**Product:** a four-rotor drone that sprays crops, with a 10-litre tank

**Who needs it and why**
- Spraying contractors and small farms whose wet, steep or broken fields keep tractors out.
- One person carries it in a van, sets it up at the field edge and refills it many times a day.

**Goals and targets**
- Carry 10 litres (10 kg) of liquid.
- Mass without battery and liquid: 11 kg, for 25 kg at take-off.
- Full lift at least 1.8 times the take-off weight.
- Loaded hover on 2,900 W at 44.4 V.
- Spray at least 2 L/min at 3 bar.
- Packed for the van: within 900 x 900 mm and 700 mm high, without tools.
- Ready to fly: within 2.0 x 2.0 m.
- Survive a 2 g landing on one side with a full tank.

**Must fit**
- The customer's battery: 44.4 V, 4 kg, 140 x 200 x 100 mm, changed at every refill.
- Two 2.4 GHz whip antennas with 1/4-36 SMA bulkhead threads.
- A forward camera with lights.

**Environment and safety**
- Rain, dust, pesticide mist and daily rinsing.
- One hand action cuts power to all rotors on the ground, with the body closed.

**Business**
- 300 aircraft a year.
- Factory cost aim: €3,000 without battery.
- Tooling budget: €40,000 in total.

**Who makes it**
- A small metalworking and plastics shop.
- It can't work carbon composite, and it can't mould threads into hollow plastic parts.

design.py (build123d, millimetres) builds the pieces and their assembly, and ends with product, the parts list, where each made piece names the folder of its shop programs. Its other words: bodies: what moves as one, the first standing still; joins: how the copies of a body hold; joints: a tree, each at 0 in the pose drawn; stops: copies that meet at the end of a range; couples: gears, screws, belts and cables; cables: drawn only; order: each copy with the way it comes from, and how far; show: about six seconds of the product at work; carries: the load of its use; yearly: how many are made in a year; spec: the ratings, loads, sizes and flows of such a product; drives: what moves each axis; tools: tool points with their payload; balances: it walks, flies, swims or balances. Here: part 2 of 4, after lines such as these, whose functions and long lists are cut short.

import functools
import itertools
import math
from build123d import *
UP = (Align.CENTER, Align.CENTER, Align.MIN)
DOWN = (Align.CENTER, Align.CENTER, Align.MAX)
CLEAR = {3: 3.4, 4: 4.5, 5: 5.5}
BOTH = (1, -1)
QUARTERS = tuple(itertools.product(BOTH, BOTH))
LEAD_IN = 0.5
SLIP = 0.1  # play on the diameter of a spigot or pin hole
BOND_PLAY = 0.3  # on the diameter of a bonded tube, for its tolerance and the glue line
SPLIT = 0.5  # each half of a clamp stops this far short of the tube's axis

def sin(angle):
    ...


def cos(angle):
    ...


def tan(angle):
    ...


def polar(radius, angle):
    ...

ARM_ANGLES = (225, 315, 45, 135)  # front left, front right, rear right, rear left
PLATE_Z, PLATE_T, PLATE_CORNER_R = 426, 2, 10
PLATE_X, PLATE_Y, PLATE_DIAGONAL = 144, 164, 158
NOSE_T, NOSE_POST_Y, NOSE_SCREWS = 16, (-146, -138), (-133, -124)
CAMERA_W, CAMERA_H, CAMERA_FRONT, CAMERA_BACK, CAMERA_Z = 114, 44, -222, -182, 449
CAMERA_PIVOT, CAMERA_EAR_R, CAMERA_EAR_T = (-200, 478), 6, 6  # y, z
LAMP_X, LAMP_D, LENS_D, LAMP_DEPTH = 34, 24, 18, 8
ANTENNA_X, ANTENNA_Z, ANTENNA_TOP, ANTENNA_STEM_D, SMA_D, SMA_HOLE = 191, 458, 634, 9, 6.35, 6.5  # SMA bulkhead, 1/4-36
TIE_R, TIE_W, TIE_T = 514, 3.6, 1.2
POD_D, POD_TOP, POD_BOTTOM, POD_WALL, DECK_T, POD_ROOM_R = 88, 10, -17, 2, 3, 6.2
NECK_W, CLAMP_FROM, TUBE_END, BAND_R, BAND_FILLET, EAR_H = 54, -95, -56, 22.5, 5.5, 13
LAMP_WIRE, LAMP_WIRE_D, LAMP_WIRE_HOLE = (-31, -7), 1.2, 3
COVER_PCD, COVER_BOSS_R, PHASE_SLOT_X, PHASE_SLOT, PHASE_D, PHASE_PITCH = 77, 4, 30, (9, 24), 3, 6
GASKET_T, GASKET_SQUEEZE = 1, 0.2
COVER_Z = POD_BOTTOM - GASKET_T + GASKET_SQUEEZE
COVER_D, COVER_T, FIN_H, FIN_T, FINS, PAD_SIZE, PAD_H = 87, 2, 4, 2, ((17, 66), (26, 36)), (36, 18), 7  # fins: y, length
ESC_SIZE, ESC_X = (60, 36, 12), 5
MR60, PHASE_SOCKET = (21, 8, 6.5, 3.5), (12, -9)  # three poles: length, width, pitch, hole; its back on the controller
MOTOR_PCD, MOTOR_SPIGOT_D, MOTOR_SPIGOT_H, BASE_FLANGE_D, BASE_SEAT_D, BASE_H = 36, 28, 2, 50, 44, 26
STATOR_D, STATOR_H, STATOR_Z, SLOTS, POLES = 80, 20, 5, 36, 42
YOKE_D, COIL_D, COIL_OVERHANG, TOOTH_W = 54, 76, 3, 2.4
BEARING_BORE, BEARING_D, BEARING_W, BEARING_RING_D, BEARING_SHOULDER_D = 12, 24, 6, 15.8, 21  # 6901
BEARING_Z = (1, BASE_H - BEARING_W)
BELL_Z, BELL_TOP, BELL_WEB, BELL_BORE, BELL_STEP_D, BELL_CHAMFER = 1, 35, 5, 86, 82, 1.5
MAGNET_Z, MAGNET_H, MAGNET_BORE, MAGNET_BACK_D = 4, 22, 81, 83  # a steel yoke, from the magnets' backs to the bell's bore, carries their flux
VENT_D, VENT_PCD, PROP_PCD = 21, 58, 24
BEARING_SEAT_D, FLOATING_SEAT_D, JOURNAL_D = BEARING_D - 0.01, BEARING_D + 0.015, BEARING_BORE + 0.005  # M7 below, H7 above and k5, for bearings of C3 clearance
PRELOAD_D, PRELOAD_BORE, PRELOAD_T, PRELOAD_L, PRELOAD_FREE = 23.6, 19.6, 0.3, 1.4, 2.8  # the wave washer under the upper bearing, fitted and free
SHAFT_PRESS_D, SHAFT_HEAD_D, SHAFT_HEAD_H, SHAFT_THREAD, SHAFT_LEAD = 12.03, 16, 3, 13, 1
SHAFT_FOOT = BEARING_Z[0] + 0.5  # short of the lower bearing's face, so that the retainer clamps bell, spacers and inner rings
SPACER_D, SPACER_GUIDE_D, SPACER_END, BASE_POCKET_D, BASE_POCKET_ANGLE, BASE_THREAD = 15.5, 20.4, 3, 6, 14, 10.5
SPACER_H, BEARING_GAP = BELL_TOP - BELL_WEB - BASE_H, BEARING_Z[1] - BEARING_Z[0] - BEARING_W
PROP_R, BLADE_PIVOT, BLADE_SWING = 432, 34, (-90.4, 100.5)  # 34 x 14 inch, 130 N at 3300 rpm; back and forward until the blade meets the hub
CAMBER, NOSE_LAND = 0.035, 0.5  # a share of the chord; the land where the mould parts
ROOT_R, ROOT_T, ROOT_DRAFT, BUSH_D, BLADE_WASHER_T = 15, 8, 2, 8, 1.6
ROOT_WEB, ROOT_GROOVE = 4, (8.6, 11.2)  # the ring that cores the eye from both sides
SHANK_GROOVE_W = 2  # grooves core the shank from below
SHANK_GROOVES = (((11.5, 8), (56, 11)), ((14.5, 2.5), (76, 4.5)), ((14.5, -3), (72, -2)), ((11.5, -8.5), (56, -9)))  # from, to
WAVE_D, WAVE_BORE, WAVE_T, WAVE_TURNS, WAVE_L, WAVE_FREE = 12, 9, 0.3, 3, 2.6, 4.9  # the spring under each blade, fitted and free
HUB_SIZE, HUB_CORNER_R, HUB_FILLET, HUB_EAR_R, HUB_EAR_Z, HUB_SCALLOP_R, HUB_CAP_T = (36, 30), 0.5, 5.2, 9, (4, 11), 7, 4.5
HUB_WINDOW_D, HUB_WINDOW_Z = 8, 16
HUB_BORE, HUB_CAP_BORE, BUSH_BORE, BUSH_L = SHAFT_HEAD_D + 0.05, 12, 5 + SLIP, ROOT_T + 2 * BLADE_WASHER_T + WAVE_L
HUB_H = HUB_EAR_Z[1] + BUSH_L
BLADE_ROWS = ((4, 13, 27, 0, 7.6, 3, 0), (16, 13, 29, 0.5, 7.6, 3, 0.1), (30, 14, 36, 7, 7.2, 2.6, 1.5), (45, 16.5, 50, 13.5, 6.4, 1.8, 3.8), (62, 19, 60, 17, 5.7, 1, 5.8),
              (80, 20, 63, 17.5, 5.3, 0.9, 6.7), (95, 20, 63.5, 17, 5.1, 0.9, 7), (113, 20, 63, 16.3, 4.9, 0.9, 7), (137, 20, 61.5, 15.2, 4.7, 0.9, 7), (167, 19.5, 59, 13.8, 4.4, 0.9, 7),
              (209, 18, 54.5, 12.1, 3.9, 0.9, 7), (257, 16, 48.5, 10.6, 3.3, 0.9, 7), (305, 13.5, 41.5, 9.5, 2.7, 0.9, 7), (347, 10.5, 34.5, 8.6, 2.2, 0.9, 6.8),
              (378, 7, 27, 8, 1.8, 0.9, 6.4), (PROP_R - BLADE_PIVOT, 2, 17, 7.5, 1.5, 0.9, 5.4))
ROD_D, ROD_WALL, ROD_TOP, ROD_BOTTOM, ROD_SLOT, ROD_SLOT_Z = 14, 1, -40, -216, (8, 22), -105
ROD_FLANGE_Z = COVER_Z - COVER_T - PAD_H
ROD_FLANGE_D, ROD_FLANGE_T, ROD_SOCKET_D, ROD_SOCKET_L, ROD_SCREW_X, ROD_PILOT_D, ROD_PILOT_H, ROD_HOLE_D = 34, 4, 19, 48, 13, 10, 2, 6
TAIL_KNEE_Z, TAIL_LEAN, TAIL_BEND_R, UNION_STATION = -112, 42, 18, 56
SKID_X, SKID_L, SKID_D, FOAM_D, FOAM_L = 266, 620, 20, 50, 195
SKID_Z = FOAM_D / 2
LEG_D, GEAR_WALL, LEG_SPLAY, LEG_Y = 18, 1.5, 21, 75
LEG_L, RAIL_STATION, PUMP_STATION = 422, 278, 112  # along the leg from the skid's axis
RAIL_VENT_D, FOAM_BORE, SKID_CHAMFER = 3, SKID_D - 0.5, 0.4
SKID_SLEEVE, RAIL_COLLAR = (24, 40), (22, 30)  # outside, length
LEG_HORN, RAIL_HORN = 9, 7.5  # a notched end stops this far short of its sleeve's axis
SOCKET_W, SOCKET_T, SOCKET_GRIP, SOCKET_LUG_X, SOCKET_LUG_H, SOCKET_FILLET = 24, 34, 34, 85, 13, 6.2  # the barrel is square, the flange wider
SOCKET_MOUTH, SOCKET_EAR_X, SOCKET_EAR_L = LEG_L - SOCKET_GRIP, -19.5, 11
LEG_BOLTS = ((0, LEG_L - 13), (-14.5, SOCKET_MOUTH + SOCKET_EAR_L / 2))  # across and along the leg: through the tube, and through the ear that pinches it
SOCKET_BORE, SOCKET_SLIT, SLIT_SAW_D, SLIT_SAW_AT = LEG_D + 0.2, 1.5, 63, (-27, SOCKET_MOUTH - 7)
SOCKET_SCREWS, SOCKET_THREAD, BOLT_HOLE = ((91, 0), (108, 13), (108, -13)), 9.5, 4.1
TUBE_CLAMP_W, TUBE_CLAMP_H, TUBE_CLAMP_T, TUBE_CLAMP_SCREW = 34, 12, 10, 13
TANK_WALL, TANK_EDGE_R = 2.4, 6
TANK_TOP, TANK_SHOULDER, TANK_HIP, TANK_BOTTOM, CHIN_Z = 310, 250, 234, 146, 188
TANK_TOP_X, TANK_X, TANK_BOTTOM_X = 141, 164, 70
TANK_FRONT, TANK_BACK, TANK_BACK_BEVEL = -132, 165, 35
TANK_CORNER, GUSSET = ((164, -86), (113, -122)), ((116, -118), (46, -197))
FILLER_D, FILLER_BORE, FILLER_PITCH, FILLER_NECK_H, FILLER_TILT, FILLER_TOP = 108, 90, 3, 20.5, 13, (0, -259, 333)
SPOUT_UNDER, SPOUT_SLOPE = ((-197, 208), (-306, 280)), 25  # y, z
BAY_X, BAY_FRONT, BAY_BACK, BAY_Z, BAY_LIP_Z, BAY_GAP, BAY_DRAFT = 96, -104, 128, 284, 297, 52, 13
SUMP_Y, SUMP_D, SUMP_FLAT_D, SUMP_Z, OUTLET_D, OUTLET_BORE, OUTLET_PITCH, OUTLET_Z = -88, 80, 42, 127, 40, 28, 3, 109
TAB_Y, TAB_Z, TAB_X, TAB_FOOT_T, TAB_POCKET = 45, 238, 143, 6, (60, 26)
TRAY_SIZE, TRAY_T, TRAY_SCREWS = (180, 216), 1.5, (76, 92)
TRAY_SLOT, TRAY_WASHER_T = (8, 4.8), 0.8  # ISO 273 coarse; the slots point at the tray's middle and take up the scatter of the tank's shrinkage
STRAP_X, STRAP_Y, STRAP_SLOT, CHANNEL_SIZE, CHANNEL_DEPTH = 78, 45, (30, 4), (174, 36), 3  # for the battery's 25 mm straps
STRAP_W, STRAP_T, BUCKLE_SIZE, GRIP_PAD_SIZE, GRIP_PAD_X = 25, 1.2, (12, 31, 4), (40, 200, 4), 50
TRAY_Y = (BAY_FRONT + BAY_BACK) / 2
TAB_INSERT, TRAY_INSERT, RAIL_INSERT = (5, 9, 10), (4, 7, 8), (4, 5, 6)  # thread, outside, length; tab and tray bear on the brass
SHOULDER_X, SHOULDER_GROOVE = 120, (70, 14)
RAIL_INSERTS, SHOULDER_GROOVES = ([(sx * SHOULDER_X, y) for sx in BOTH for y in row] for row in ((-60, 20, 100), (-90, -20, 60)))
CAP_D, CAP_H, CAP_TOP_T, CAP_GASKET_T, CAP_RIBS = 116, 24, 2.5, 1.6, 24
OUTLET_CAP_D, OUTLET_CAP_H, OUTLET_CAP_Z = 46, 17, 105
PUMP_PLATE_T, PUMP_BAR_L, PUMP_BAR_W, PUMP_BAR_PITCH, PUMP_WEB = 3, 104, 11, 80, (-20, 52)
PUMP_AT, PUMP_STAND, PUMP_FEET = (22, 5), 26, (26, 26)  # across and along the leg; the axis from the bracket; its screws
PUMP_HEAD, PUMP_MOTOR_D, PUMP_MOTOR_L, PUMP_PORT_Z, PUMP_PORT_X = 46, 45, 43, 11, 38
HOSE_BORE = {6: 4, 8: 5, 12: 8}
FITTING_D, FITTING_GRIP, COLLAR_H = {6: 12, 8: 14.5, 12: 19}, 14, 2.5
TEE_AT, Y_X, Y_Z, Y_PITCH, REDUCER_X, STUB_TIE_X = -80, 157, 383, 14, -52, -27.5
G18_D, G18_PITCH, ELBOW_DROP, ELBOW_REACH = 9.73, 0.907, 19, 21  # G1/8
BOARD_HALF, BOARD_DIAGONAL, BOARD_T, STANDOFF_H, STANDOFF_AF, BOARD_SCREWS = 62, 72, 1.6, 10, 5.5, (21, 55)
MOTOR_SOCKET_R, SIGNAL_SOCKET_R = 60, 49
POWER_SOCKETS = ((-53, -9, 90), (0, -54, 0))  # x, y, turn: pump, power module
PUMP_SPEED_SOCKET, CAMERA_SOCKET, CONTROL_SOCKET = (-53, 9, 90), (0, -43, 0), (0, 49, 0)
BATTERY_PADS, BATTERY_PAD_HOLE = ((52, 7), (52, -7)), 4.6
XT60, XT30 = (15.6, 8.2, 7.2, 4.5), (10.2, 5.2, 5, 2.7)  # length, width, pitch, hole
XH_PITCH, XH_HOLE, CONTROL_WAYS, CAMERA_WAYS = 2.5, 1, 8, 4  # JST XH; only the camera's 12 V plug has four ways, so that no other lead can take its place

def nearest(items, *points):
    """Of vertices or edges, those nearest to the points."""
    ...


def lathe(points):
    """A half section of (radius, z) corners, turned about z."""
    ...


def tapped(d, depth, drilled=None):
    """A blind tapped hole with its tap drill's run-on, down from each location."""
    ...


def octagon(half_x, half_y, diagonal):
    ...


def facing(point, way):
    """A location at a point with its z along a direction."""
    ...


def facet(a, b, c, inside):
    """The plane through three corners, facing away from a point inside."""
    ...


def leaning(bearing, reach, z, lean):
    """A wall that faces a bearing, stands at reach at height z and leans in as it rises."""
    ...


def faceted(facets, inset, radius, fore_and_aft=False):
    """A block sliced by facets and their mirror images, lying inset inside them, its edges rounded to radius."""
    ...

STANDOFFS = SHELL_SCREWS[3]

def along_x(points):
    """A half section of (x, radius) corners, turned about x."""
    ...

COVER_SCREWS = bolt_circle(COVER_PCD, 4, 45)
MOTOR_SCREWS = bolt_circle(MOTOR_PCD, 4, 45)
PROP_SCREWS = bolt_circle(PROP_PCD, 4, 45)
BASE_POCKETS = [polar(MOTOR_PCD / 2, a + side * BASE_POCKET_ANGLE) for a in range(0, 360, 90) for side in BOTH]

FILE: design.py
def make_pod_cover():
    """The controller's heat sink, with the pad that carries the drop rod."""
    with BuildPart() as cover:
        Cylinder(COVER_D / 2, COVER_T, align=DOWN)
        with BuildSketch(Plane.XY.offset(-COVER_T)):
            for y, length in FINS:
                with Locations((0, y), (0, -y)):
                    SlotOverall(length, FIN_T)
        extrude(amount=-FIN_H)
        with BuildSketch(Plane.XY.offset(-COVER_T)):
            SlotOverall(*PAD_SIZE)
        extrude(amount=-PAD_H)
        with Locations(COVER_SCREWS):
            Hole(CLEAR[3] / 2)
        with Locations((ROD_SCREW_X, 0), (-ROD_SCREW_X, 0)):
            Hole(1.5)
        with Locations(LAMP_WIRE):
            Hole(LAMP_WIRE_HOLE / 2)
        with Locations((0, 0, -COVER_T - PAD_H)):
            Cylinder((ROD_PILOT_D + SLIP) / 2, PAD_H - 1, align=UP, mode=Mode.SUBTRACT)
    return cover.part


def make_cover_gasket():
    with BuildPart() as gasket:
        with BuildSketch():
            Circle(COVER_D / 2)
            Circle(COVER_PCD / 2 - 5, mode=Mode.SUBTRACT)
            with Locations(COVER_SCREWS):
                Circle(CLEAR[3] / 2, mode=Mode.SUBTRACT)
            with Locations((ESC_X, 0)):
                RectangleRounded(ESC_SIZE[0] + 2, ESC_SIZE[1] + 2, 5, mode=Mode.SUBTRACT)
        extrude(amount=GASKET_T)
    return gasket.part


PHASE_PORT = Plane((PHASE_SOCKET[0] - ESC_X, PHASE_SOCKET[1], ESC_SIZE[2] + MR60[1] / 2), (0, -1, 0), (-1, 0, 0)).location


def make_speed_controller():
    """The socket for the motor's plug lies on its top."""
    with BuildPart() as esc:
        with BuildSketch():
            RectangleRounded(*ESC_SIZE[:2], 4)
        extrude(amount=ESC_SIZE[2])
        chamfer(esc.faces().sort_by(Axis.Z)[-1].edges(), 0.8)
        with Locations(PHASE_PORT):
            add(xt_housing(*MR60[:2]))
    return esc.part


def make_navigation_lamp():
    """Bonded over its wire's hole in the pod cover."""
    seat, top = COVER_Z - COVER_T, POD_BOTTOM - 0.5
    with BuildPart() as lamp:
        with BuildSketch(Plane.XZ) as profile:
            Polygon((TUBE_END + 1, top), (TUBE_END + 1, -29), (-26, -29), (-26, seat), (-45, seat), (-45, top), align=None)
            fillet(nearest(profile.vertices(), (TUBE_END, -29), (-26, -29)), 3)
        extrude(amount=14, both=True)
    return lamp.part


# ================================================================ motor
def make_motor_base():
    """The lower bearing is pressed home and takes the lift; the upper one floats."""
    seat, bore, upper, land, c = BASE_SEAT_D / 2, BEARING_SEAT_D / 2, FLOATING_SEAT_D / 2, BEARING_SHOULDER_D / 2, LEAD_IN
    with BuildPart() as base:
        add(lathe([(bore + c, -MOTOR_SPIGOT_H), (MOTOR_SPIGOT_D / 2 - c, -MOTOR_SPIGOT_H), (MOTOR_SPIGOT_D / 2, c - MOTOR_SPIGOT_H), (MOTOR_SPIGOT_D / 2, 0), (BASE_FLANGE_D / 2, 0),
                   (BASE_FLANGE_D / 2, STATOR_Z), (seat, STATOR_Z), (seat, BASE_H - c), (seat - c, BASE_H), (upper + c, BASE_H), (upper, BASE_H - c), (upper, BEARING_Z[1] - PRELOAD_L),
                   (land, BEARING_Z[1] - PRELOAD_L), (land, BEARING_Z[0] + BEARING_W), (bore, BEARING_Z[0] + BEARING_W), (bore, c - MOTOR_SPIGOT_H)]))
        with Locations([facing((x, y, 0), (0, 0, -1)) for x, y in MOTOR_SCREWS]):
            tapped(4, BASE_THREAD)
        with Locations([(x, y, BASE_H) for x, y in BASE_POCKETS]):
            Cylinder(BASE_POCKET_D / 2, 2 * BASE_H, align=DOWN, mode=Mode.SUBTRACT)
    return base.part


def stator_section():
    with BuildSketch() as iron:
        Circle(STATOR_D / 2)
        Circle(COIL_D / 2 + 0.5, mode=Mode.SUBTRACT)
        with PolarLocations(STATOR_D / 2, SLOTS, 180 / SLOTS):
            Rectangle(6, 1.6, mode=Mode.SUBTRACT)
        with PolarLocations((YOKE_D + COIL_D) / 4, SLOTS):
            Rectangle((COIL_D - YOKE_D) / 2 + 2, TOOTH_W)
        Circle(YOKE_D / 2)
        Circle(BASE_SEAT_D / 2 + 0.02, mode=Mode.SUBTRACT)
    return iron.sketch


def make_stator():
    with BuildPart() as stator:
        extrude(stator_section(), amount=STATOR_H, dir=(0, 0, 1))
    return stator.part


def make_windings():
    with BuildPart() as coils:
        Cylinder(COIL_D / 2, STATOR_H + 2 * COIL_OVERHANG)
        Cylinder(YOKE_D / 2 + 0.5, 2 * STATOR_H, mode=Mode.SUBTRACT)
        with PolarLocations((YOKE_D + COIL_D) / 4, SLOTS):
            Box(COIL_D / 4, TOOTH_W, STATOR_H, mode=Mode.SUBTRACT)
        with PolarLocations(COIL_D / 2, SLOTS, 180 / SLOTS):
            Box(16, 0.8, 2 * STATOR_H, mode=Mode.SUBTRACT)  # between the coils
    return coils.part


def make_magnet_ring():
    with BuildPart() as ring:
        with BuildSketch():
            Circle(BELL_BORE / 2 - 0.02)
            Circle(MAGNET_BORE / 2, mode=Mode.SUBTRACT)
            with PolarLocations(MAGNET_BORE / 2, POLES):
                Rectangle(MAGNET_BACK_D - MAGNET_BORE, 1.2, mode=Mode.SUBTRACT)  # between the magnets
        extrude(amount=MAGNET_H)
    return ring.part


def make_motor_bell():
    """With its magnets and shaft it is balanced by putty on the step"""
    outer, bore, seat, web, c = POD_D / 2, BELL_BORE / 2, MAGNET_Z + MAGNET_H, BELL_TOP - BELL_WEB, LEAD_IN
    with BuildPart() as bell:
        add(lathe([(bore + c, BELL_Z), (outer, BELL_Z), (outer, BELL_TOP - BELL_CHAMFER), (outer - BELL_CHAMFER, BELL_TOP), (BEARING_BORE / 2 + c, BELL_TOP), (BEARING_BORE / 2, BELL_TOP - c),
                   (BEARING_BORE / 2, web), (BELL_STEP_D / 2, web), (BELL_STEP_D / 2, seat), (bore, seat), (bore, BELL_Z + c)]))
        with PolarLocations(VENT_PCD / 2, 6, 30):
            Hole(VENT_D / 2)
        with Locations(PROP_SCREWS):
            Hole(1.5)
    return bell.part


def make_motor_shaft():
    """Its press seat holds the bell and the spacer under it."""
    r, foot, seat, top, c = JOURNAL_D / 2, SHAFT_FOOT, BASE_H + LEAD_IN, BELL_TOP + SHAFT_HEAD_H, LEAD_IN
    with BuildPart() as shaft:
        add(lathe([(0, foot), (r - c, foot), (r, foot + SHAFT_LEAD), (r, seat), (SHAFT_PRESS_D / 2, seat + c), (SHAFT_PRESS_D / 2, BELL_TOP), (SHAFT_HEAD_D / 2, BELL_TOP),
                   (SHAFT_HEAD_D / 2, top - c), (SHAFT_HEAD_D / 2 - c, top), (0, top)]))
        with Locations(facing((0, 0, foot), (0, 0, -1))):
            tapped(5, SHAFT_THREAD)
    return shaft.part


def ring(bore, outside, height):
    with BuildPart() as part:
        Cylinder(outside / 2, height, align=UP)
        Hole(bore / 2)
    return part.part


def make_shaft_spacer():
    return ring(BEARING_BORE, SPACER_D, SPACER_H)


def make_bearing_spacer():
    """Its collar keeps it on the base's axis until the shaft comes through."""
    bore, end, guide, c = (BEARING_BORE + SLIP) / 2, SPACER_D / 2, SPACER_GUIDE_D / 2, LEAD_IN
    return lathe([(bore + c, 0), (end, 0), (end, SPACER_END), (guide, SPACER_END), (guide, BEARING_GAP - SPACER_END), (end, BEARING_GAP - SPACER_END), (end, BEARING_GAP), (bore + c, BEARING_GAP),
                  (bore, BEARING_GAP - c), (bore, c)])


def waved_rim(d, low, wave, phase=0):
    return Edge.make_spline([(*polar(d / 2, a), low + wave * (1 + cos(3 * a + phase))) for a in range(0, 360, 10)], periodic=True)


def make_preload_washer():
    with BuildPart() as washer:
        extrude(Face.make_surface_from_curves(*[waved_rim(d, 0, (PRELOAD_L - PRELOAD_T) / 2) for d in (PRELOAD_BORE, PRELOAD_D)]), amount=PRELOAD_T, dir=(0, 0, 1))
    return washer.part


def make_bearing_inner():
    return ring(BEARING_BORE, BEARING_RING_D, BEARING_W)


def make_bearing_outer():
    return ring(BEARING_RING_D + 0.2, BEARING_D, BEARING_W)


# ================================================================ drop rod
def make_rod_socket():
    barrel, bore, floor, c = ROD_SOCKET_D / 2, (ROD_D + BOND_PLAY) / 2, ROD_TOP - ROD_FLANGE_Z, LEAD_IN
    with BuildPart() as socket:
        add(lathe([(ROD_HOLE_D / 2, ROD_PILOT_H), (ROD_PILOT_D / 2 - c, ROD_PILOT_H), (ROD_PILOT_D / 2, ROD_PILOT_H - c), (ROD_PILOT_D / 2, 0), (ROD_FLANGE_D / 2, 0),
                   (ROD_FLANGE_D / 2, -ROD_FLANGE_T), (barrel, -ROD_FLANGE_T), (barrel, c - ROD_SOCKET_L), (barrel - c, -ROD_SOCKET_L), (bore + c, -ROD_SOCKET_L), (bore, c - ROD_SOCKET_L),
                   (bore, floor), (ROD_HOLE_D / 2, floor)]))
        with Locations((ROD_SCREW_X, 0), (-ROD_SCREW_X, 0)):
            Hole(CLEAR[3] / 2)
    return socket.part


def make_drop_rod():
    with BuildPart() as rod:
        with BuildSketch(Plane.XY.offset(ROD_BOTTOM)):
            Circle(ROD_D / 2)
            Circle(ROD_D / 2 - ROD_WALL, mode=Mode.SUBTRACT)
        extrude(amount=ROD_TOP - ROD_BOTTOM)
        with BuildSketch(Plane.YZ):
            with Locations((0, ROD_SLOT_Z)):
                SlotOverall(ROD_SLOT[1], ROD_SLOT[0], rotation=90)
        extrude(amount=-ROD_D, mode=Mode.SUBTRACT)
    return rod.part


# ================================================================ propeller
def blade_point(row, share, side, hand):
    """On the upper (1) or lower (-1) side of a cambered four-digit aerofoil, at a share of the chord behind the leading edge."""
    x, lead, chord, angle, thickness, land, height = row
    camber = 4 * CAMBER * chord * min(angle / 6, 1) * share * (1 - share)
    half = 5 * (thickness - 0.35 * land - 0.65 * NOSE_LAND) * (0.2969 * math.sqrt(share) - 0.126 * share - 0.3516 * share**2 + 0.2843 * share**3 - 0.1036 * share**4) + (share * land + (1 - share) * NOSE_LAND) / 2
    return Vector(x, hand * (lead - share * chord * cos(angle)), height - share * chord * sin(angle) + camber + side * half)


def blade_section(row, hand):
    upper, lower = ([blade_point(row, (k / 6) ** 2, side, hand) for k in range(7)] for side in BOTH)
    return Wire([Edge.make_spline(upper, parameters=list(range(7))), Edge.make_line(upper[-1], lower[-1]), Edge.make_spline(lower[::-1], parameters=list(range(7))),
                 Edge.make_line(lower[0], upper[0])])


def blade_skin(hand):
    return Solid.make_loft([blade_section(row, hand) for row in BLADE_ROWS])


@functools.cache
def blade(hand):
    """Its shank leaves the eye at nearly the eye's width and thickness."""
    lean, (inner, outer) = ROOT_T / 2 * tan(ROOT_DRAFT), ROOT_GROOVE
    with BuildPart() as grooves:
        with BuildSketch(Plane.XY.offset(-ROOT_T)):
            for (x, y), (to_x, to_y) in SHANK_GROOVES:
                SlotCenterPoint(((x + to_x) / 2, hand * (y + to_y) / 2), (to_x, hand * to_y), SHANK_GROOVE_W + 0.4)
        extrude(amount=2 * ROOT_T, taper=ROOT_DRAFT)
        with Locations((0, 0, -ROOT_WEB)):
            add(blade_skin(hand), mode=Mode.INTERSECT)
    with BuildPart() as part:
        add(blade_skin(hand))
        add(lathe([(0, -ROOT_T / 2), (ROOT_R - lean, -ROOT_T / 2), (ROOT_R, 0), (ROOT_R - lean, ROOT_T / 2), (0, ROOT_T / 2)]), rotation=(0, 0, 180))
        for side in BOTH:
            add(lathe([(inner + 0.1, side * ROOT_WEB / 2), (outer - 0.1, side * ROOT_WEB / 2), (outer + 0.1, side * ROOT_T), (inner - 0.1, side * ROOT_T)]), rotation=(0, 0, 180), mode=Mode.SUBTRACT)
        add(grooves.part, mode=Mode.SUBTRACT)
        Cylinder(BUSH_D / 2 + 0.1, 2 * ROOT_T, mode=Mode.SUBTRACT)
    return part.part


def make_blade_ccw():
    return blade(1)


def make_blade_cw():
    return blade(-1)


HUB_WINDOWS = [(x, -HUB_SIZE[1] / 2, HUB_WINDOW_Z) for x, y in PROP_SCREWS if y < 0]


def hub_plan():
    with BuildSketch() as plan:
        RectangleRounded(*HUB_SIZE, HUB_CORNER_R)
        SlotCenterToCenter(2 * BLADE_PIVOT, 2 * HUB_EAR_R)
        fillet(nearest(plan.vertices(), *[(sx * HUB_SIZE[0] / 2, sy * HUB_EAR_R) for sx, sy in QUARTERS]), HUB_FILLET)
        with Locations((0, HUB_SIZE[1] / 2 + 1), (0, -HUB_SIZE[1] / 2 - 1)):
            Circle(HUB_SCALLOP_R, mode=Mode.SUBTRACT)
    return plan.sketch


def make_prop_hub():
    with BuildPart() as hub:
        extrude(hub_plan(), amount=HUB_H, dir=(0, 0, 1))
        for z, align in zip(HUB_EAR_Z, (DOWN, UP)):
            with Locations([(side * (HUB_SIZE[0] / 2 + 15), 0, z) for side in BOTH]):
                Box(30, HUB_SIZE[1], HUB_H, align=align, mode=Mode.SUBTRACT)
        Hole(HUB_BORE / 2)
        with Locations(PROP_SCREWS):
            Hole(CLEAR[3] / 2)
        with Locations((BLADE_PIVOT, 0), (-BLADE_PIVOT, 0)):
            Hole(2.5)
        with Locations([facing(window, (0, 1, 0)) for window in HUB_WINDOWS]):
            Hole(HUB_WINDOW_D / 2)
    return hub.part


def make_hub_cap():
    with BuildPart() as cap:
        extrude(hub_plan(), amount=HUB_CAP_T, dir=(0, 0, 1))
        Hole(HUB_CAP_BORE / 2)
        with Locations(PROP_SCREWS):
            Hole(CLEAR[3] / 2)
        with Locations((BLADE_PIVOT, 0), (-BLADE_PIVOT, 0)):
            Hole(BUSH_BORE / 2)
    return cap.part


def make_blade_bush():
    """The blade screw clamps cap and hub on it; the wave spring alone sets the blade's friction."""
    return ring(BUSH_BORE, BUSH_D, BUSH_L)


def make_wave_spring():
    """Waved turns, crest to crest, between flat ends. It lies under the blade, whose lift bears on the cap."""
    bite = 0.05
    pitch = (WAVE_L - 2 * WAVE_T + bite) / WAVE_TURNS
    wave = (pitch + bite - WAVE_T) / 2
    with BuildPart() as spring:
        with Locations((0, 0, 0), (0, 0, WAVE_L - WAVE_T)):
            add(ring(WAVE_BORE, WAVE_D, WAVE_T))
        for turn in range(WAVE_TURNS):
            inset = 0.1 + 0.1 * (turn % 2)
            rims = [waved_rim(d, WAVE_T - bite + turn * pitch, wave, 180 * turn) for d in (WAVE_BORE + inset, WAVE_D - inset)]
            extrude(Face.make_surface_from_curves(*rims), amount=WAVE_T, dir=(0, 0, 1))
    return spring.part


# ================================================================ landing gear; a leg's frame has z up the leg from the skid's axis and x outward
def leg_point(across, station):
    """x and z of a point beside the right legs."""
    return SKID_X + across * cos(LEG_SPLAY) - station * sin(LEG_SPLAY), SKID_Z + across * sin(LEG_SPLAY) + station * cos(LEG_SPLAY)


def leg_station(across, z):
    return (z - SKID_Z - across * sin(LEG_SPLAY)) / cos(LEG_SPLAY)


def gear_tube(d, plane, length):
    with BuildPart() as tube:
        with BuildSketch(plane):
            Circle(d / 2)
            Circle(d / 2 - GEAR_WALL, mode=Mode.SUBTRACT)
        extrude(amount=length)
    return tube.part


def gear_sleeve(outside, length, tube):
    """It takes the weld and is then bonded onto its tube, which so keeps its temper where it is bent hardest."""
    bore, half, c = (tube + BOND_PLAY) / 2, length / 2, LEAD_IN
    return lathe([(bore + c, -half), (outside / 2, -half), (outside / 2, half), (bore + c, half), (bore, half - c), (bore, c - half)])


def make_skid_sleeve():
    return gear_sleeve(*SKID_SLEEVE, SKID_D)


def make_rail_collar():
    return gear_sleeve(*RAIL_COLLAR, LEG_D)


def make_leg():
    with BuildPart() as leg:
        add(gear_tube(LEG_D, Plane.XY.offset(LEG_HORN), LEG_L - LEG_HORN))
        Cylinder(SKID_SLEEVE[0] / 2, 2 * LEG_D, rotation=(90, 0, 0), mode=Mode.SUBTRACT)
        with Locations(facing((0, 0, LEG_BOLTS[0][1]), (0, 1, 0))):
            Hole(BOLT_HOLE / 2)
    return leg.part


def make_skid():
    with BuildPart() as skid:
        add(gear_tube(SKID_D, Plane.XZ.offset(-SKID_L / 2), SKID_L))
        chamfer(skid.edges().filter_by(GeomType.CIRCLE), SKID_CHAMFER)
    return skid.part


def make_tank_rail():
    with BuildPart() as rail:
        add(gear_tube(LEG_D, Plane.XZ.offset(RAIL_HORN - LEG_Y), 2 * (LEG_Y - RAIL_HORN)))
        with Locations((0, LEG_Y), (0, -LEG_Y)):
            Cylinder(RAIL_COLLAR[0] / 2, 2 * LEG_D, mode=Mode.SUBTRACT)
        Cylinder(RAIL_VENT_D / 2, LEG_D, align=DOWN, mode=Mode.SUBTRACT)  # vent for welding
    return rail.part


def make_skid_foam():
    with BuildPart() as foam:
        with BuildSketch(Plane.XZ):
            Circle(FOAM_D / 2)
            Circle(FOAM_BORE / 2, mode=Mode.SUBTRACT)
        extrude(amount=FOAM_L / 2, both=True)
    return foam.part


LEG_WAY = (-sin(LEG_SPLAY), 0, cos(LEG_SPLAY))


def leg_socket_profile():
    half, lug, ear_top = SOCKET_W / 2, PLATE_Z - SOCKET_LUG_H, SOCKET_MOUTH + SOCKET_EAR_L
    armpit, ear_root = leg_point(-half, leg_station(-half, lug)), leg_point(-half, ear_top + 3)
    with BuildSketch() as profile:
        Polygon((SOCKET_LUG_X, PLATE_Z), (SOCKET_LUG_X, lug), armpit, ear_root, leg_point(SOCKET_EAR_X, ear_top), leg_point(SOCKET_EAR_X, SOCKET_MOUTH), leg_point(half, SOCKET_MOUTH),
                leg_point(half, leg_station(half, PLATE_Z)), align=None)
        fillet(nearest(profile.vertices(), armpit, ear_root), SOCKET_FILLET)
        fillet(nearest(profile.vertices(), (SOCKET_LUG_X, lug), leg_point(SOCKET_EAR_X, ear_top), leg_point(SOCKET_EAR_X, SOCKET_MOUTH)), 3)
    return Plane.XZ * profile.sketch


def leg_socket_relief():
    """What comes off each side below the flange."""
    with BuildSketch(Plane.XZ) as relief:
        with Locations((SOCKET_LUG_X - 10, PLATE_Z - SOCKET_LUG_H)):
            Rectangle(80, 50, align=(Align.MIN, Align.MAX))
    return relief.sketch


def leg_frame(across, station):
    x, z = leg_point(across, station)
    return x, 0, z


def make_leg_socket():
    with BuildPart() as socket:
        extrude(leg_socket_profile(), amount=SOCKET_T / 2, both=True)
        for side in BOTH:
            extrude(Pos(0, side * SOCKET_W / 2, 0) * leg_socket_relief(), amount=SOCKET_T, dir=(0, side, 0), mode=Mode.SUBTRACT)
        with Locations(facing(leg_frame(0, LEG_L), LEG_WAY)):
            Cylinder(SOCKET_BORE / 2, SOCKET_GRIP + 1, align=DOWN, mode=Mode.SUBTRACT)
        with Locations(facing(leg_frame(*SLIT_SAW_AT), (0, 1, 0))):
            Cylinder(SLIT_SAW_D / 2, SOCKET_SLIT, mode=Mode.SUBTRACT)
        with Locations([facing(leg_frame(*bolt), (0, 1, 0)) for bolt in LEG_BOLTS]):
            Hole(BOLT_HOLE / 2)
        with Locations([(x, y, PLATE_Z) for x, y in SOCKET_SCREWS]):
            tapped(4, SOCKET_THREAD)
    return socket.part


def make_tube_clamp():
    """Half a clamp for a leg or rail, whose axis is y; it lies on the +x side."""
    with BuildPart() as clamp:
        with BuildSketch(Plane.XZ) as profile:
            with Locations((SPLIT, 0)):
                Rectangle(TUBE_CLAMP_H - SPLIT, TUBE_CLAMP_W, align=(Align.MIN, Align.CENTER))
            fillet(profile.vertices().group_by(Axis.X)[-1], 1)
            Circle(LEG_D / 2, mode=Mode.SUBTRACT)
        extrude(amount=TUBE_CLAMP_T / 2, both=True)
        with Locations([facing((0, 0, side * TUBE_CLAMP_SCREW), (1, 0, 0)) for side in BOTH]):
            Hole(CLEAR[3] / 2)
    return clamp.part


def make_tank_tab():
    """The inner half of a rail clamp, whose strap reaches under the tank's shoulder."""
    back, face, top, low = -TUBE_CLAMP_H, -TUBE_CLAMP_H + TAB_FOOT_T, RAIL_STATION + TUBE_CLAMP_W / 2, RAIL_STATION - TUBE_CLAMP_W / 2
    sole, toe = TAB_Z - TAB_FOOT_T, TAB_X - 8
    instep, heel = leg_point(back, leg_station(back, TAB_Z)), leg_point(face, leg_station(face, sole))
    with BuildPart() as tab:
        with BuildSketch(Plane.XZ) as profile:
            Polygon(leg_point(back, top), instep, (toe, TAB_Z), (toe, sole), heel, leg_point(face, low - 8), leg_point(-SPLIT, low), leg_point(-SPLIT, top), align=None)
            fillet(nearest(profile.vertices(), instep, leg_point(face, low - 8)), 3.2)
            fillet(nearest(profile.vertices(), heel), 6)
            with Locations(leg_point(0, RAIL_STATION)):
                Circle(LEG_D / 2, mode=Mode.SUBTRACT)
        extrude(amount=TUBE_CLAMP_T / 2, both=True)
        for side in BOTH:
            x, z = leg_point(0, RAIL_STATION + side * TUBE_CLAMP_SCREW)
            with Locations(facing((x, 0, z), (cos(LEG_SPLAY), 0, sin(LEG_SPLAY)))):
                Cylinder(1.5, TUBE_CLAMP_H + 1, align=DOWN, mode=Mode.SUBTRACT)
        with Locations((TAB_X, 0, TAB_Z)):
            Cylinder(CLEAR[5] / 2, TAB_FOOT_T, align=DOWN, mode=Mode.SUBTRACT)
    return tab.part


PUMP_CLAMP_SCREWS = [(sx * TUBE_CLAMP_SCREW, sy * PUMP_BAR_PITCH / 2) for sx, sy in QUARTERS]
PUMP_SCREWS = [(PUMP_AT[0] + sx * PUMP_FEET[0], PUMP_AT[1] + sy * PUMP_FEET[1]) for sx, sy in QUARTERS]

def make_pump_bracket():
    """x runs inboard from the leg's axis, y up the leg."""
    with BuildPart() as bracket:
        with BuildSketch() as blank:
            with Locations((0, PUMP_BAR_PITCH / 2), (0, -PUMP_BAR_PITCH / 2)):
                Rectangle(PUMP_BAR_L, PUMP_BAR_W)
            with Locations((sum(PUMP_WEB) / 2 + 1, 0)):
                Rectangle(PUMP_WEB[1] - PUMP_WEB[0] + 2, PUMP_BAR_PITCH + PUMP_BAR_W)
            with Locations((PUMP_AT[0], 0)):
                Rectangle(36, 56, mode=Mode.SUBTRACT)
            fillet(blank.vertices(), 2)
            with Locations([(x, side * PUMP_BAR_PITCH / 2) for x in (-43, -28, 28, 43) for side in BOTH]):
                SlotOverall(11, 4, mode=Mode.SUBTRACT)
        extrude(amount=PUMP_PLATE_T)
        with Locations(PUMP_CLAMP_SCREWS):
            Hole(CLEAR[3] / 2)
        with Locations(PUMP_SCREWS):
            Hole(1.5)
    return bracket.part


# ================================================================ tank
FILLER = Plane(FILLER_TOP, (1, 0, 0), (0, -sin(FILLER_TILT), cos(FILLER_TILT)))
TRAY_HOLES = [(sx * TRAY_SCREWS[0], sy * TRAY_SCREWS[1]) for sx, sy in QUARTERS]
TAB_INSERTS = [facing((sx * TAB_X, sy * TAB_Y, TAB_Z), (0, 0, -1)) for sx, sy in QUARTERS]
TRAY_INSERTS, TOP_INSERTS = [Pos(x, TRAY_Y + y, BAY_Z) for x, y in TRAY_HOLES], [Pos(x, y, TANK_TOP) for x, y in RAIL_INSERTS]


def tank_spout(under):
    """One edge radius inside the tank. Behind the neck its top slopes down to the tank's."""
    inset, top = TANK_EDGE_R, FILLER.offset(-FILLER_NECK_H - TANK_EDGE_R)
    with BuildPart() as spout:
        with BuildSketch(top):
            Circle(FILLER_D / 2 - inset)
            with Locations((0, FILLER_D / 2)):
                Rectangle(FILLER_D - 2 * inset, FILLER_D)
        extrude(amount=-140)
        split(bisect_by=Plane(under[0] - under[1] * inset, z_dir=under[1]), keep=Keep.BOTTOM)
        split(bisect_by=Plane.XY.offset(CHIN_Z + inset), keep=Keep.TOP)
        split(bisect_by=Plane(top.from_local_coords((0, FILLER_D / 2 - inset + 2)), z_dir=(0, sin(SPOUT_SLOPE), cos(SPOUT_SLOPE))), keep=Keep.BOTTOM)
    return spout.part


def insert_pin(d, outside, length, inset):
    """The mould's pin for an insert, or with inset the boss that builds up round it."""
    with BuildPart() as pin:
        with Locations((0, 0, 1)):
            Cylinder(outside / 2 + inset, length + 3 + inset, align=DOWN)
        fillet(pin.edges().sort_by(Axis.Z)[0], 1.5 + inset)
    return pin.part


def tank_channel(length, width, inset):
    """A groove with flanks at 45 degrees, grown by inset."""
    grow = 1 + inset / sin(45)
    with BuildPart() as channel:
        with BuildSketch(Plane.XY.offset(1)):
            RectangleRounded(length + 2 * grow, width + 2 * grow, 2 * CHANNEL_DEPTH + grow)
        extrude(amount=-1 - CHANNEL_DEPTH - inset, taper=45)
    return channel.part


@functools.cache
def tank_core():
    """Hull, gusset, spout and sump, less the battery bay, the tab pockets, the grooves across the shoulders and the ways for the straps, one edge radius inside the tank."""
    middle, inset = (0, 0, TANK_HIP), TANK_EDGE_R

    def lengthwise(a, b):
        return facet((a[0], 0, a[1]), (a[0], 1, a[1]), (b[0], 0, b[1]), middle)

    def across(a, b):
        return facet((0, *a), (1, *a), (0, *b), middle)

    def upright(a, b):
        return facet((*a, 0), (*a, 1), (*b, 0), middle)

    def bay(x, front, back, z):
        walls = ((0, x), (-90, -front), (90, back), (-45, (x - front) * cos(45) - 3), (45, (x + back) * cos(45) - 3))
        return faceted([*(leaning(*wall, z, -BAY_DRAFT) for wall in walls), leaning(0, 0, z, -90), leaning(0, 0, TANK_TOP + 20, 90)], -inset, 0)

    shared = [leaning(0, 0, TANK_TOP, 90), leaning(0, 0, TANK_BOTTOM, -90), lengthwise((TANK_X, TANK_HIP), (TANK_BOTTOM_X, TANK_BOTTOM))]
    hull = [lengthwise((TANK_TOP_X, TANK_TOP), (TANK_X, TANK_SHOULDER)), leaning(0, TANK_X, 0, 0), upright(*TANK_CORNER), leaning(-90, -TANK_FRONT, 0, 0), leaning(90, TANK_BACK, 0, 0),
            upright((TANK_X, TANK_BACK - TANK_BACK_BEVEL), (TANK_X - TANK_BACK_BEVEL, TANK_BACK)), across((TANK_BACK - TANK_BACK_BEVEL, TANK_BOTTOM), (TANK_BACK, CHIN_Z))]
    gusset = [across((TANK_FRONT, TANK_BOTTOM), (GUSSET[1][1], CHIN_Z)), upright(*GUSSET), leaning(-90, -GUSSET[1][1], 0, 0), leaning(90, BAY_FRONT + 10, 0, 0)]
    grow = inset * tan(22.5)
    with BuildPart() as pocket:
        Box(TAB_POCKET[0] + 2 * inset, TAB_POCKET[1] + 2 * inset, 80, align=DOWN)
        chamfer(pocket.edges(), inset + 0.5)
    with BuildPart() as core:
        add(faceted(shared + hull, inset, 0))
        add(faceted(shared + gusset, inset, 0))
        add(tank_spout(across(*SPOUT_UNDER)))
        with Locations((0, SUMP_Y, 0)):
            add(lathe([(0, SUMP_Z + inset), (SUMP_FLAT_D / 2 - grow, SUMP_Z + inset), (SUMP_D / 2 - grow, TANK_BOTTOM + inset), (0, TANK_BOTTOM + inset)]))
        add(bay(BAY_X, BAY_FRONT, BAY_BACK, BAY_Z), mode=Mode.SUBTRACT)
        add(bay(BAY_X + (BAY_LIP_Z - BAY_Z) * tan(BAY_DRAFT), BAY_BACK - 40, TANK_BACK + 20, BAY_LIP_Z), mode=Mode.SUBTRACT)
        add(bay(BAY_GAP / 2, BAY_BACK - 40, TANK_BACK + 20, BAY_Z), mode=Mode.SUBTRACT)
        with Locations([(sx * (TAB_X - 13 + TAB_POCKET[0] / 2), sy * TAB_Y, TAB_Z + inset) for sx, sy in QUARTERS]):
            add(pocket.part, mode=Mode.SUBTRACT)
        with Locations([(x, y, TANK_TOP) for x, y in SHOULDER_GROOVES]):
            add(tank_channel(*SHOULDER_GROOVE, inset), mode=Mode.SUBTRACT)
        with Locations([(0, TRAY_Y + side * STRAP_Y, BAY_Z) for side in BOTH]):
            add(tank_channel(*CHANNEL_SIZE, inset), mode=Mode.SUBTRACT)
    return core.part


@functools.cache
def tank_skin(inset):
    """The tank's outside, or with inset the room for the liquid."""
    with BuildPart() as skin:
        add(tank_core())
        offset(amount=TANK_EDGE_R - inset, kind=Kind.ARC)
        for places, insert in ((TAB_INSERTS, TAB_INSERT), (TRAY_INSERTS, TRAY_INSERT), (TOP_INSERTS, RAIL_INSERT)):
            with Locations(*places):
                add(insert_pin(*insert, inset), mode=Mode.SUBTRACT)
    return skin.part


def make_tank():
    with BuildPart() as tank:
        add(tank_skin(0))
        add(tank_skin(TANK_WALL), mode=Mode.SUBTRACT)
        with Locations(FILLER.offset(-FILLER_NECK_H)):
            Cylinder(FILLER_BORE / 2, 3 * TANK_WALL, mode=Mode.SUBTRACT)
        with Locations((0, SUMP_Y, SUMP_Z)):
            Cylinder(OUTLET_BORE / 2, 3 * TANK_WALL, mode=Mode.SUBTRACT)
    return tank.part


def tank_neck(d, bore, hole, height):
    """Its mouth lies on z = 0."""
    r, spigot, foot = d / 2, hole / 2, -height - TANK_WALL
    return lathe([(bore / 2, 0), (r - LEAD_IN, 0), (r, -LEAD_IN), (r, -height), (spigot, -height), (spigot, foot + LEAD_IN), (spigot - LEAD_IN, foot), (spigot - 2, foot), (spigot - 2, 3 - height), (bore / 2, 6 - height)])


def make_battery_tray():
    with BuildPart() as tray:
        with BuildSketch():
            RectangleRounded(*TRAY_SIZE, 10)
            for side in BOTH:
                with Locations((side * 36, 0)):
                    with GridLocations(0, 22, 1, 8):
                        SlotOverall(62, 12, rotation=side * 25, mode=Mode.SUBTRACT)
            with GridLocations(2 * STRAP_X, 2 * STRAP_Y, 2, 2):
                SlotOverall(*STRAP_SLOT, rotation=90, mode=Mode.SUBTRACT)
            for x, y in TRAY_HOLES:
                with Locations((x, y)):
                    SlotOverall(*TRAY_SLOT, rotation=math.degrees(math.atan2(y, x)), mode=Mode.SUBTRACT)
        extrude(amount=TRAY_T)
    return tray.part


def make_battery_pad():
    """It carries the pack clear of the tray's screw heads."""
    with BuildPart() as pad:
        with BuildSketch():
            RectangleRounded(*GRIP_PAD_SIZE[:2], 5)
        extrude(amount=GRIP_PAD_SIZE[2])
    return pad.part


def make_battery_strap():
    top = TRAY_T + GRIP_PAD_SIZE[2]
    with BuildPart() as strap:
        with BuildSketch(Plane.XZ):
            with Locations((0, top / 2)):
                RectangleRounded(2 * STRAP_X + STRAP_T, top + 2 * STRAP_T, 2 * STRAP_T)
                RectangleRounded(2 * STRAP_X - STRAP_T, top, STRAP_T, mode=Mode.SUBTRACT)
        extrude(amount=STRAP_W / 2, both=True)
        with Locations((GRIP_PAD_X, 0, top)):
            Box(*BUCKLE_SIZE, align=UP)
    return strap.part


# ================================================================ bought parts of the liquid circuit
def make_filler_cap():
    top, bore = CAP_GASKET_T + CAP_TOP_T, FILLER_D / 2
    with BuildPart() as cap:
        add(lathe([(3, CAP_GASKET_T), (bore, CAP_GASKET_T), (bore, top - CAP_H), (CAP_D / 2, top - CAP_H), (CAP_D / 2, top - 2), (CAP_D / 2 - 2, top), (bore - 3, top), (bore - 4, top - 0.6), (3, top - 0.6)]))
        with Locations((0, 0, top - CAP_H + 4)):
            with PolarLocations(CAP_D / 2 + 4.8, CAP_RIBS):
                Cylinder(6, CAP_H, align=UP, mode=Mode.SUBTRACT)
    return cap.part


def make_cap_vent():
    top = CAP_GASKET_T + CAP_TOP_T - 0.6
    return lathe([(1, 0), (3, 0), (3, top), (5, top), (5, top + 8), (10, top + 10), (11.5, top + 13), (11.5, top + 16), (9, top + 18), (1, top + 18)])


def make_filler_gasket():
    return ring(FILLER_BORE + 6, FILLER_D - 2, CAP_GASKET_T + 0.4)


def make_outlet_cap():
    floor = OUTLET_Z - CAP_GASKET_T - OUTLET_CAP_Z
    return lathe([(G18_D / 2, 0), (OUTLET_CAP_D / 2 - 1, 0), (OUTLET_CAP_D / 2, 1), (OUTLET_CAP_D / 2, OUTLET_CAP_H), (OUTLET_D / 2, OUTLET_CAP_H), (OUTLET_D / 2, floor), (9, floor), (9, 8), (G18_D / 2, 8)])


def make_outlet_gasket():
    return ring(OUTLET_BORE + 4, OUTLET_D - 2, CAP_GASKET_T + 0.4)


def make_strainer():
    with BuildPart() as strainer:
        add(lathe([(9, 3), (10, 3), (10, 34), (0, 34), (0, 33), (9, 33)]))
        for angle in (0, 60, 120):
            with Locations(Pos(0, 0, 20) * Rot(0, 0, angle)):
                Box(24, 5, 21, mode=Mode.SUBTRACT)  # windows of 50 mesh
    return strainer.part


def push_in(ports, size=None):
    """A push-in fitting. Each port: the mouth, the way it faces, the hose's size and the length of its barrel."""
    with BuildPart() as body:
        for mouth, way, hose, length in ports:
            r, waist = FITTING_D[hose] / 2, FITTING_D[hose] / 2 - 1.3
            with Locations(facing(mouth, way)):
                add(lathe([(0, 0), (r - 0.6, 0), (r, -0.6), (r, -FITTING_GRIP + 3), (waist, -FITTING_GRIP), (waist, -length), (0, -length)]))
        if size:
            Box(*size)
        for mouth, way, hose, length in ports:
            with Locations(facing(mouth, way)):
                Cylinder(hose / 2, FITTING_GRIP, align=DOWN, mode=Mode.SUBTRACT)
                Cylinder(HOSE_BORE[hose] / 2, length - 1 if size else length, align=DOWN, mode=Mode.SUBTRACT)
        if size:
            Box(*(v - 5 for v in size), mode=Mode.SUBTRACT)
    return body.part


UNION_PORTS = (((0, 0, 16), (0, 0, 1), 8, 16), ((0, 0, -16), (0, 0, -1), 6, 16))
REDUCER_PORTS = (((18, 0, 0), (1, 0, 0), 8, 18), ((-18, 0, 0), (-1, 0, 0), 12, 18))
TEE_PORTS = (((0, 0, 20), (0, 0, 1), 8, 20), ((0, 0, -20), (0, 0, -1), 8, 20), ((24, 0, 0), (1, 0, 0), 12, 22))
Y_PORTS = (((0, 0, -17), (0, 0, -1), 8, 17), ((0, -Y_PITCH / 2, 17), (0, 0, 1), 8, 17), ((0, Y_PITCH / 2, 17), (0, 0, 1), 8, 17))
ELBOW_PORTS = (((-ELBOW_REACH, 0, -ELBOW_DROP), (-1, 0, 0), 8, ELBOW_REACH),)


def make_union():
    return push_in(UNION_PORTS)


def make_reducer():
    return push_in(REDUCER_PORTS)


def make_tee():
    return push_in(TEE_PORTS, (13, 13, 13))


def make_y_piece():
    return push_in(Y_PORTS, (12.4, Y_PITCH + 12.4, 8))


def make_outlet_elbow():
    with BuildPart() as elbow:
        add(push_in(ELBOW_PORTS))
        with Locations((0, 0, -ELBOW_DROP)):
            Sphere(6.5)
            Cylinder(6.2, ELBOW_DROP, align=UP)
        with BuildSketch():
            RegularPolygon(6.5, 6, major_radius=False)
        extrude(amount=-4)
        Cylinder(G18_D / 2, 6, align=UP)
        with Locations((0, 0, -ELBOW_DROP)):
            Cylinder(2.8, 2 * ELBOW_DROP, align=UP, mode=Mode.SUBTRACT)
        with Locations(facing((0, 0, -ELBOW_DROP), (-1, 0, 0))):
            Cylinder(HOSE_BORE[8] / 2, 10, align=UP, mode=Mode.SUBTRACT)
    return elbow.part


def make_collar(hose):
    return lathe([(hose / 2, 0), (hose / 2 + 1, 0), (hose / 2 + 1, 1), (FITTING_D[hose] / 2 - 0.5, 1), (FITTING_D[hose] / 2 - 0.5, COLLAR_H), (hose / 2, COLLAR_H)])


PUMP_PLATE_SCREWS = [(-18, -18), (18, -18), (-18, 18), (18, 18), (0, 18.5), (-18, 2), (18, 2)]


def make_pump_body():
    """About the head's middle: z along the shaft, x through the ports, +y toward the bracket."""
    half = PUMP_HEAD / 2
    with BuildPart() as pump:
        with BuildSketch():
            RectangleRounded(PUMP_HEAD, PUMP_HEAD, 4)
        extrude(amount=half, both=True)
        with Locations((0, 0, -half)):
            Cylinder(PUMP_MOTOR_D / 2, PUMP_MOTOR_L, align=DOWN)
        fillet(pump.edges().sort_by(Axis.Z)[0], 3)
        with BuildSketch(Plane.XY.offset(half)):
            RectangleRounded(38, 36, 5)
        extrude(amount=26, taper=3)  # pressure switch and speed control
        with BuildSketch(Plane.XZ.offset(-PUMP_STAND)):
            with Locations((0, PUMP_FEET[1]), (0, -PUMP_FEET[1])):
                SlotCenterToCenter(2 * PUMP_FEET[0], 9)
            Rectangle(30, 2 * PUMP_FEET[1])
        extrude(amount=5)
        with Locations([facing((sx * PUMP_FEET[0], PUMP_STAND, sz * PUMP_FEET[1]), (0, 1, 0)) for sx, sz in QUARTERS]):
            Cylinder(CLEAR[3] / 2, 5, align=DOWN, mode=Mode.SUBTRACT)
        with Locations([facing((x, -half, z), (0, -1, 0)) for x, z in PUMP_PLATE_SCREWS]):
            Cylinder(1.25, 6, align=DOWN, mode=Mode.SUBTRACT)
        with Locations(facing((0, 0, PUMP_PORT_Z), (1, 0, 0))):
            Cylinder(HOSE_BORE[12] / 2, 2 * PUMP_PORT_X)
            Cylinder(2.8, 2 * PUMP_PORT_X, mode=Mode.SUBTRACT)
        add(lathe([(0, -67), (2.55, -67), (2.55, -57), (14.5, -57), (14.5, -27), (2.55, -27), (2.55, -16), (12, -16), (12, -4), (0, -4)]), mode=Mode.SUBTRACT)
    return pump.part


def make_pump_rotor():
    with BuildPart() as rotor:
        add(lathe([(0, -65.5), (2.5, -65.5), (2.5, -56), (14, -56), (14, -28), (2.5, -28), (2.5, -6), (0, -6)]))
        with Locations((1.5, 0, -10)):
            Cylinder(9.5, 6)  # the eccentric with its ball bearing
    return rotor.part


def make_pump_plate():
    half = PUMP_HEAD / 2
    with BuildPart() as plate:
        with BuildSketch(Plane.XZ.offset(half)):
            RectangleRounded(PUMP_HEAD - 2, PUMP_HEAD - 2, 4)
        extrude(amount=3)
        with BuildSketch(Plane.XZ.offset(half + 3)):
            with Locations((0, -5)):
                RectangleRounded(28, 24, 9)
            with Locations((-7, 9), (7, 9)):
                Circle(6)
        extrude(amount=2)
        with Locations([facing((x, -half - 3, z), (0, -1, 0)) for x, z in PUMP_PLATE_SCREWS]):
            Cylinder(2.2, 1.5, align=DOWN, mode=Mode.SUBTRACT)
            Cylinder(1.4, 3, align=DOWN, mode=Mode.SUBTRACT)
    return plate.part


def make_pump_plate_screw():
    with BuildPart() as head:
        Cylinder(2.1, 1.6, align=UP)
        Cylinder(1.25, 6, align=DOWN)
        with Locations((0, 0, 1.6)):
            Box(2.6, 0.6, 1.4, mode=Mode.SUBTRACT)
            Box(0.6, 2.6, 1.4, mode=Mode.SUBTRACT)
    return head.part


def make_hose_clip():
    with BuildPart() as clip:
        Cylinder(7, 7)
        with Locations((8, 0, 0)):
            Box(4, 4, 7)
        Hole(5.95)
    return clip.part


def make_nozzle_body():
    """From the rod's end; the drip valve's membrane lies in the side arm."""
    with BuildPart() as body:
        add(lathe([(ROD_D / 2, 20), (9.5, 20), (9.5, 16), (8.5, 16), (8.5, 7), (9.5, 7), (9.5, 3), (8, 3), (8, -30), (11, -32), (11, -38), (10, -38), (10, -50), (2, -50), (2, -12), (3, -12), (3, 0), (ROD_D / 2, 0)]))
        with Locations((-10, 0, 18), (-10, 0, 5)):
            Box(5, 5, 4)  # ears of the clamp
        with Locations(facing((0, 0, -19), (1, 0, 0))):
            add(lathe([(0, 6), (9, 6), (9, 12), (14, 12), (14, 28), (9, 31), (6.5, 31), (6.5, 39), (5.5, 40), (0, 40)]))
            with Locations((0, 0, 20)):
                with PolarLocations(14, 6):
                    Box(4, 3, 15)
            Cylinder(1.5, 12, align=UP, mode=Mode.SUBTRACT)
    return body.part


def make_nozzle_cap():
    with BuildPart() as cap:
        with BuildSketch(Plane.YZ):
            Polygon((-18, -44), (-18, -58), (18, -58), (18, -44), (13, -39), (-13, -39), align=None)
        extrude(amount=1.5, both=True)
        add(lathe([(0, -38), (14.5, -38), (14.5, -47), (13, -53), (9, -61), (0, -61)]))
        add(lathe([(0, -38), (10, -38), (10, -50), (7.5, -50), (7.5, -53), (5.5, -53), (5.5, -61), (0, -61)]), mode=Mode.SUBTRACT)
    return cap.part


def make_nozzle_tip():
    with BuildPart() as tip:
        add(lathe([(2, -50), (7.5, -50), (7.5, -53), (5.5, -53), (5.5, -62), (4, -64), (0.6, -64), (0.6, -60), (2, -58)]))
        with Locations((0, 0, -64)):
            Box(14, 1.6, 4, mode=Mode.SUBTRACT)  # the slit that spreads the fan
            with GridLocations(0, 12, 1, 2):
                Box(14, 4, 6, mode=Mode.SUBTRACT)  # flats for the key that sets it, before the cap clamps it
    return tip.part


def hose(size, route):
    """A route is a list of points, each with the way that the hose runs there."""
    with BuildPart() as part:
        with BuildLine():
            for (a, way_a), (b, way_b) in itertools.pairwise(route):
                if way_a.dot((b - a).normalized()) > 0.99999 and way_a.dot(way_b) > 0.99999:
                    Line(a, b)
                else:
                    handle = (b - a).length / (3 * cos(way_a.get_angle(way_b) / 4) ** 2)
                    Bezier(a, a + way_a * handle, b - way_b * handle, b)
        with BuildSketch(Plane(route[0][0], z_dir=route[0][1])):
            Circle(size / 2)
            Circle(HOSE_BORE[size] / 2, mode=Mode.SUBTRACT)
        sweep()
    return part.part


def make_nozzle_hose():
    knee, way = Vector(0, 0, TAIL_KNEE_Z), Vector(-sin(TAIL_LEAN), 0, cos(TAIL_LEAN))
    start = knee + way * (UNION_STATION - 16 + FITTING_GRIP)
    with BuildPart() as part:
        with BuildLine():
            FilletPolyline(start, knee, (0, 0, ROD_BOTTOM - 12), radius=TAIL_BEND_R)
        with BuildSketch(Plane(start, z_dir=way)):
            Circle(3)
            Circle(HOSE_BORE[6] / 2, mode=Mode.SUBTRACT)
        sweep()
    return part.part


def cable_tie(d, other, apart):
    """A tie drawn round a tube on z and a smaller one that lies apart from it along x."""
    with BuildPart() as tie:
        with BuildSketch() as loop:
            lean = math.degrees(math.asin((d - other) / 2 / apart))
            for grow, mode in ((TIE_T, Mode.ADD), (0, Mode.SUBTRACT)):
                big, small = d / 2 + grow, other / 2 + grow
                Circle(big, mode=mode)
                with Locations((apart, 0)):
                    Circle(small, mode=mode)
                Polygon((big * sin(lean), -big * cos(lean)), (apart + small * sin(lean), -small * cos(lean)), (apart + small * sin(lean), small * cos(lean)), (big * sin(lean), big * cos(lean)), align=None, mode=mode)
        extrude(amount=TIE_W / 2, both=True)
        with Locations((apart + other / 2 + 2.8, 0, 0)):
            Box(4.6, 6.4, 6.2)
    return tie.part


# ================================================================ camera, antennas and electronics
def make_camera():
    face = Plane.XZ.offset(-CAMERA_FRONT).shift_origin((0, CAMERA_FRONT, CAMERA_Z))
    with BuildPart() as camera:
        with BuildSketch(face):
            SlotOverall(CAMERA_W, CAMERA_H)
        extrude(amount=CAMERA_FRONT - CAMERA_BACK)
        fillet(camera.edges().group_by(Axis.Y)[0], 2.5)
        for side in BOTH:
            with BuildSketch(Plane.YZ.offset(side * NOSE_T / 2)):
                with Locations(CAMERA_PIVOT):
                    Circle(CAMERA_EAR_R)
                    Rectangle(2 * CAMERA_EAR_R, 9, align=(Align.CENTER, Align.MAX))
                    Circle(CLEAR[4] / 2, mode=Mode.SUBTRACT)
            extrude(amount=side * CAMERA_EAR_T)
        with BuildSketch(face):
            Circle(LENS_D / 2)
            with Locations((LAMP_X, 0), (-LAMP_X, 0)):
                Circle(LAMP_D / 2)
        extrude(amount=-LAMP_DEPTH, mode=Mode.SUBTRACT)
    return camera.part


def make_lamp():
    with BuildPart() as lamp:
        add(lathe([(0, -LAMP_DEPTH), (LAMP_D / 2, -LAMP_DEPTH), (LAMP_D / 2, 0), (LAMP_D / 2 - 1.5, 0), (LAMP_D / 2 - 2, -1), (0, -1)]))
        with Locations((0, 0, 2)):
            with PolarLocations(5.2, 3, 90):
                Sphere(5, mode=Mode.SUBTRACT)  # a reflector for each of three diodes
    return lamp.part


def make_camera_lens():
    with BuildPart() as lens:
        with BuildSketch(Plane.XZ):
            with BuildLine():
                Polyline((0, 2.5), (0, -LAMP_DEPTH), (LENS_D / 2, -LAMP_DEPTH), (LENS_D / 2, 0.5), (LENS_D / 2 - 2, 0.5))
                TangentArc((0, 2.5), (LENS_D / 2 - 2, 0.5), tangent=(1, 0))
            make_face()
        revolve(axis=Axis.Z)
    return lens.part


def make_antenna():
    """From the bracket's outer face, with its knuckle turned up."""
    reach, height = ANTENNA_X - PLATE_X, ANTENNA_TOP - ANTENNA_Z
    with BuildPart() as antenna:
        add(along_x([(-10, 0), (-10, SMA_D / 2), (0, SMA_D / 2), (0, ANTENNA_STEM_D / 2), (18, ANTENNA_STEM_D / 2), (18, 5.5), (reach, 5.5), (reach, 0)]))
        with Locations((reach, 0, 0)):
            add(lathe([(0, -7), (4.5, -7), (6.5, -5), (6.5, 70), (5, 105), (3.2, 125), (2.7, height - 2), (1.5, height), (0, height)]))
    return antenna.part


def make_board():
    with BuildPart() as board:
        with BuildSketch():
            Polygon(*octagon(BOARD_HALF, BOARD_HALF, BOARD_DIAGONAL), align=None)
            with Locations(STANDOFFS):
                Circle(1.6, mode=Mode.SUBTRACT)
            with Locations(BATTERY_PADS):
                Circle(BATTERY_PAD_HOLE / 2, mode=Mode.SUBTRACT)
            for sockets, (_, _, pitch, hole) in ((MOTOR_SOCKETS, XT60), (POWER_SOCKETS, XT30)):
                for x, y, turn in sockets:
                    with Locations(Pos(x, y) * Rot(0, 0, turn)):
                        with GridLocations(pitch, 0, 2, 1):
                            Circle(hole / 2, mode=Mode.SUBTRACT)
            for (x, y, turn), ways in [(socket, 2) for socket in (*ESC_SOCKETS, PUMP_SPEED_SOCKET)] + [(CAMERA_SOCKET, CAMERA_WAYS), (CONTROL_SOCKET, CONTROL_WAYS)]:
                with Locations(Pos(x, y) * Rot(0, 0, turn)):
                    with GridLocations(XH_PITCH, 0, ways, 1):
                        Circle(XH_HOLE / 2, mode=Mode.SUBTRACT)
        extrude(amount=BOARD_T)
    return board.part


MOTOR_SOCKETS = [(*polar(MOTOR_SOCKET_R, a), a + 90) for a in ARM_ANGLES]
ESC_SOCKETS = [(*polar(SIGNAL_SOCKET_R, a), a + 90) for a in ARM_ANGLES]
XT_SOCKET_H, XT_PLUG_H, XH_SOCKET_H, XH_PLUG_H, PLUG_GRIP = 8, 22, 7, 10, 0.04


def xt_outline(length, width):
    """Two bevelled corners key it."""
    with BuildSketch() as outline:
        Rectangle(length, width)
        chamfer(outline.vertices().group_by(Axis.X)[-1], width / 3.5)
    return outline.sketch


def xt_housing(length, width):
    with BuildPart() as housing:
        extrude(xt_outline(length, width), amount=XT_SOCKET_H)
        extrude(xt_outline(length - 1.6, width - 1.6), amount=XT_SOCKET_H + 7)
    return housing.part


def xt_socket(length, width, pitch, hole):
    with BuildPart() as socket:
        add(xt_housing(length, width))
        with GridLocations(pitch, 0, 2, 1):
            Cylinder(hole / 2 - 0.1, BOARD_T + 1, align=DOWN)
    return socket.part


def xt_plug(length, width, pitch, hole):
    with BuildPart() as plug:
        extrude(xt_outline(length, width), amount=XT_PLUG_H - XT_SOCKET_H)
        extrude(xt_outline(length - 1.6 - PLUG_GRIP, width - 1.6 - PLUG_GRIP), amount=7, mode=Mode.SUBTRACT)
    return plug.part
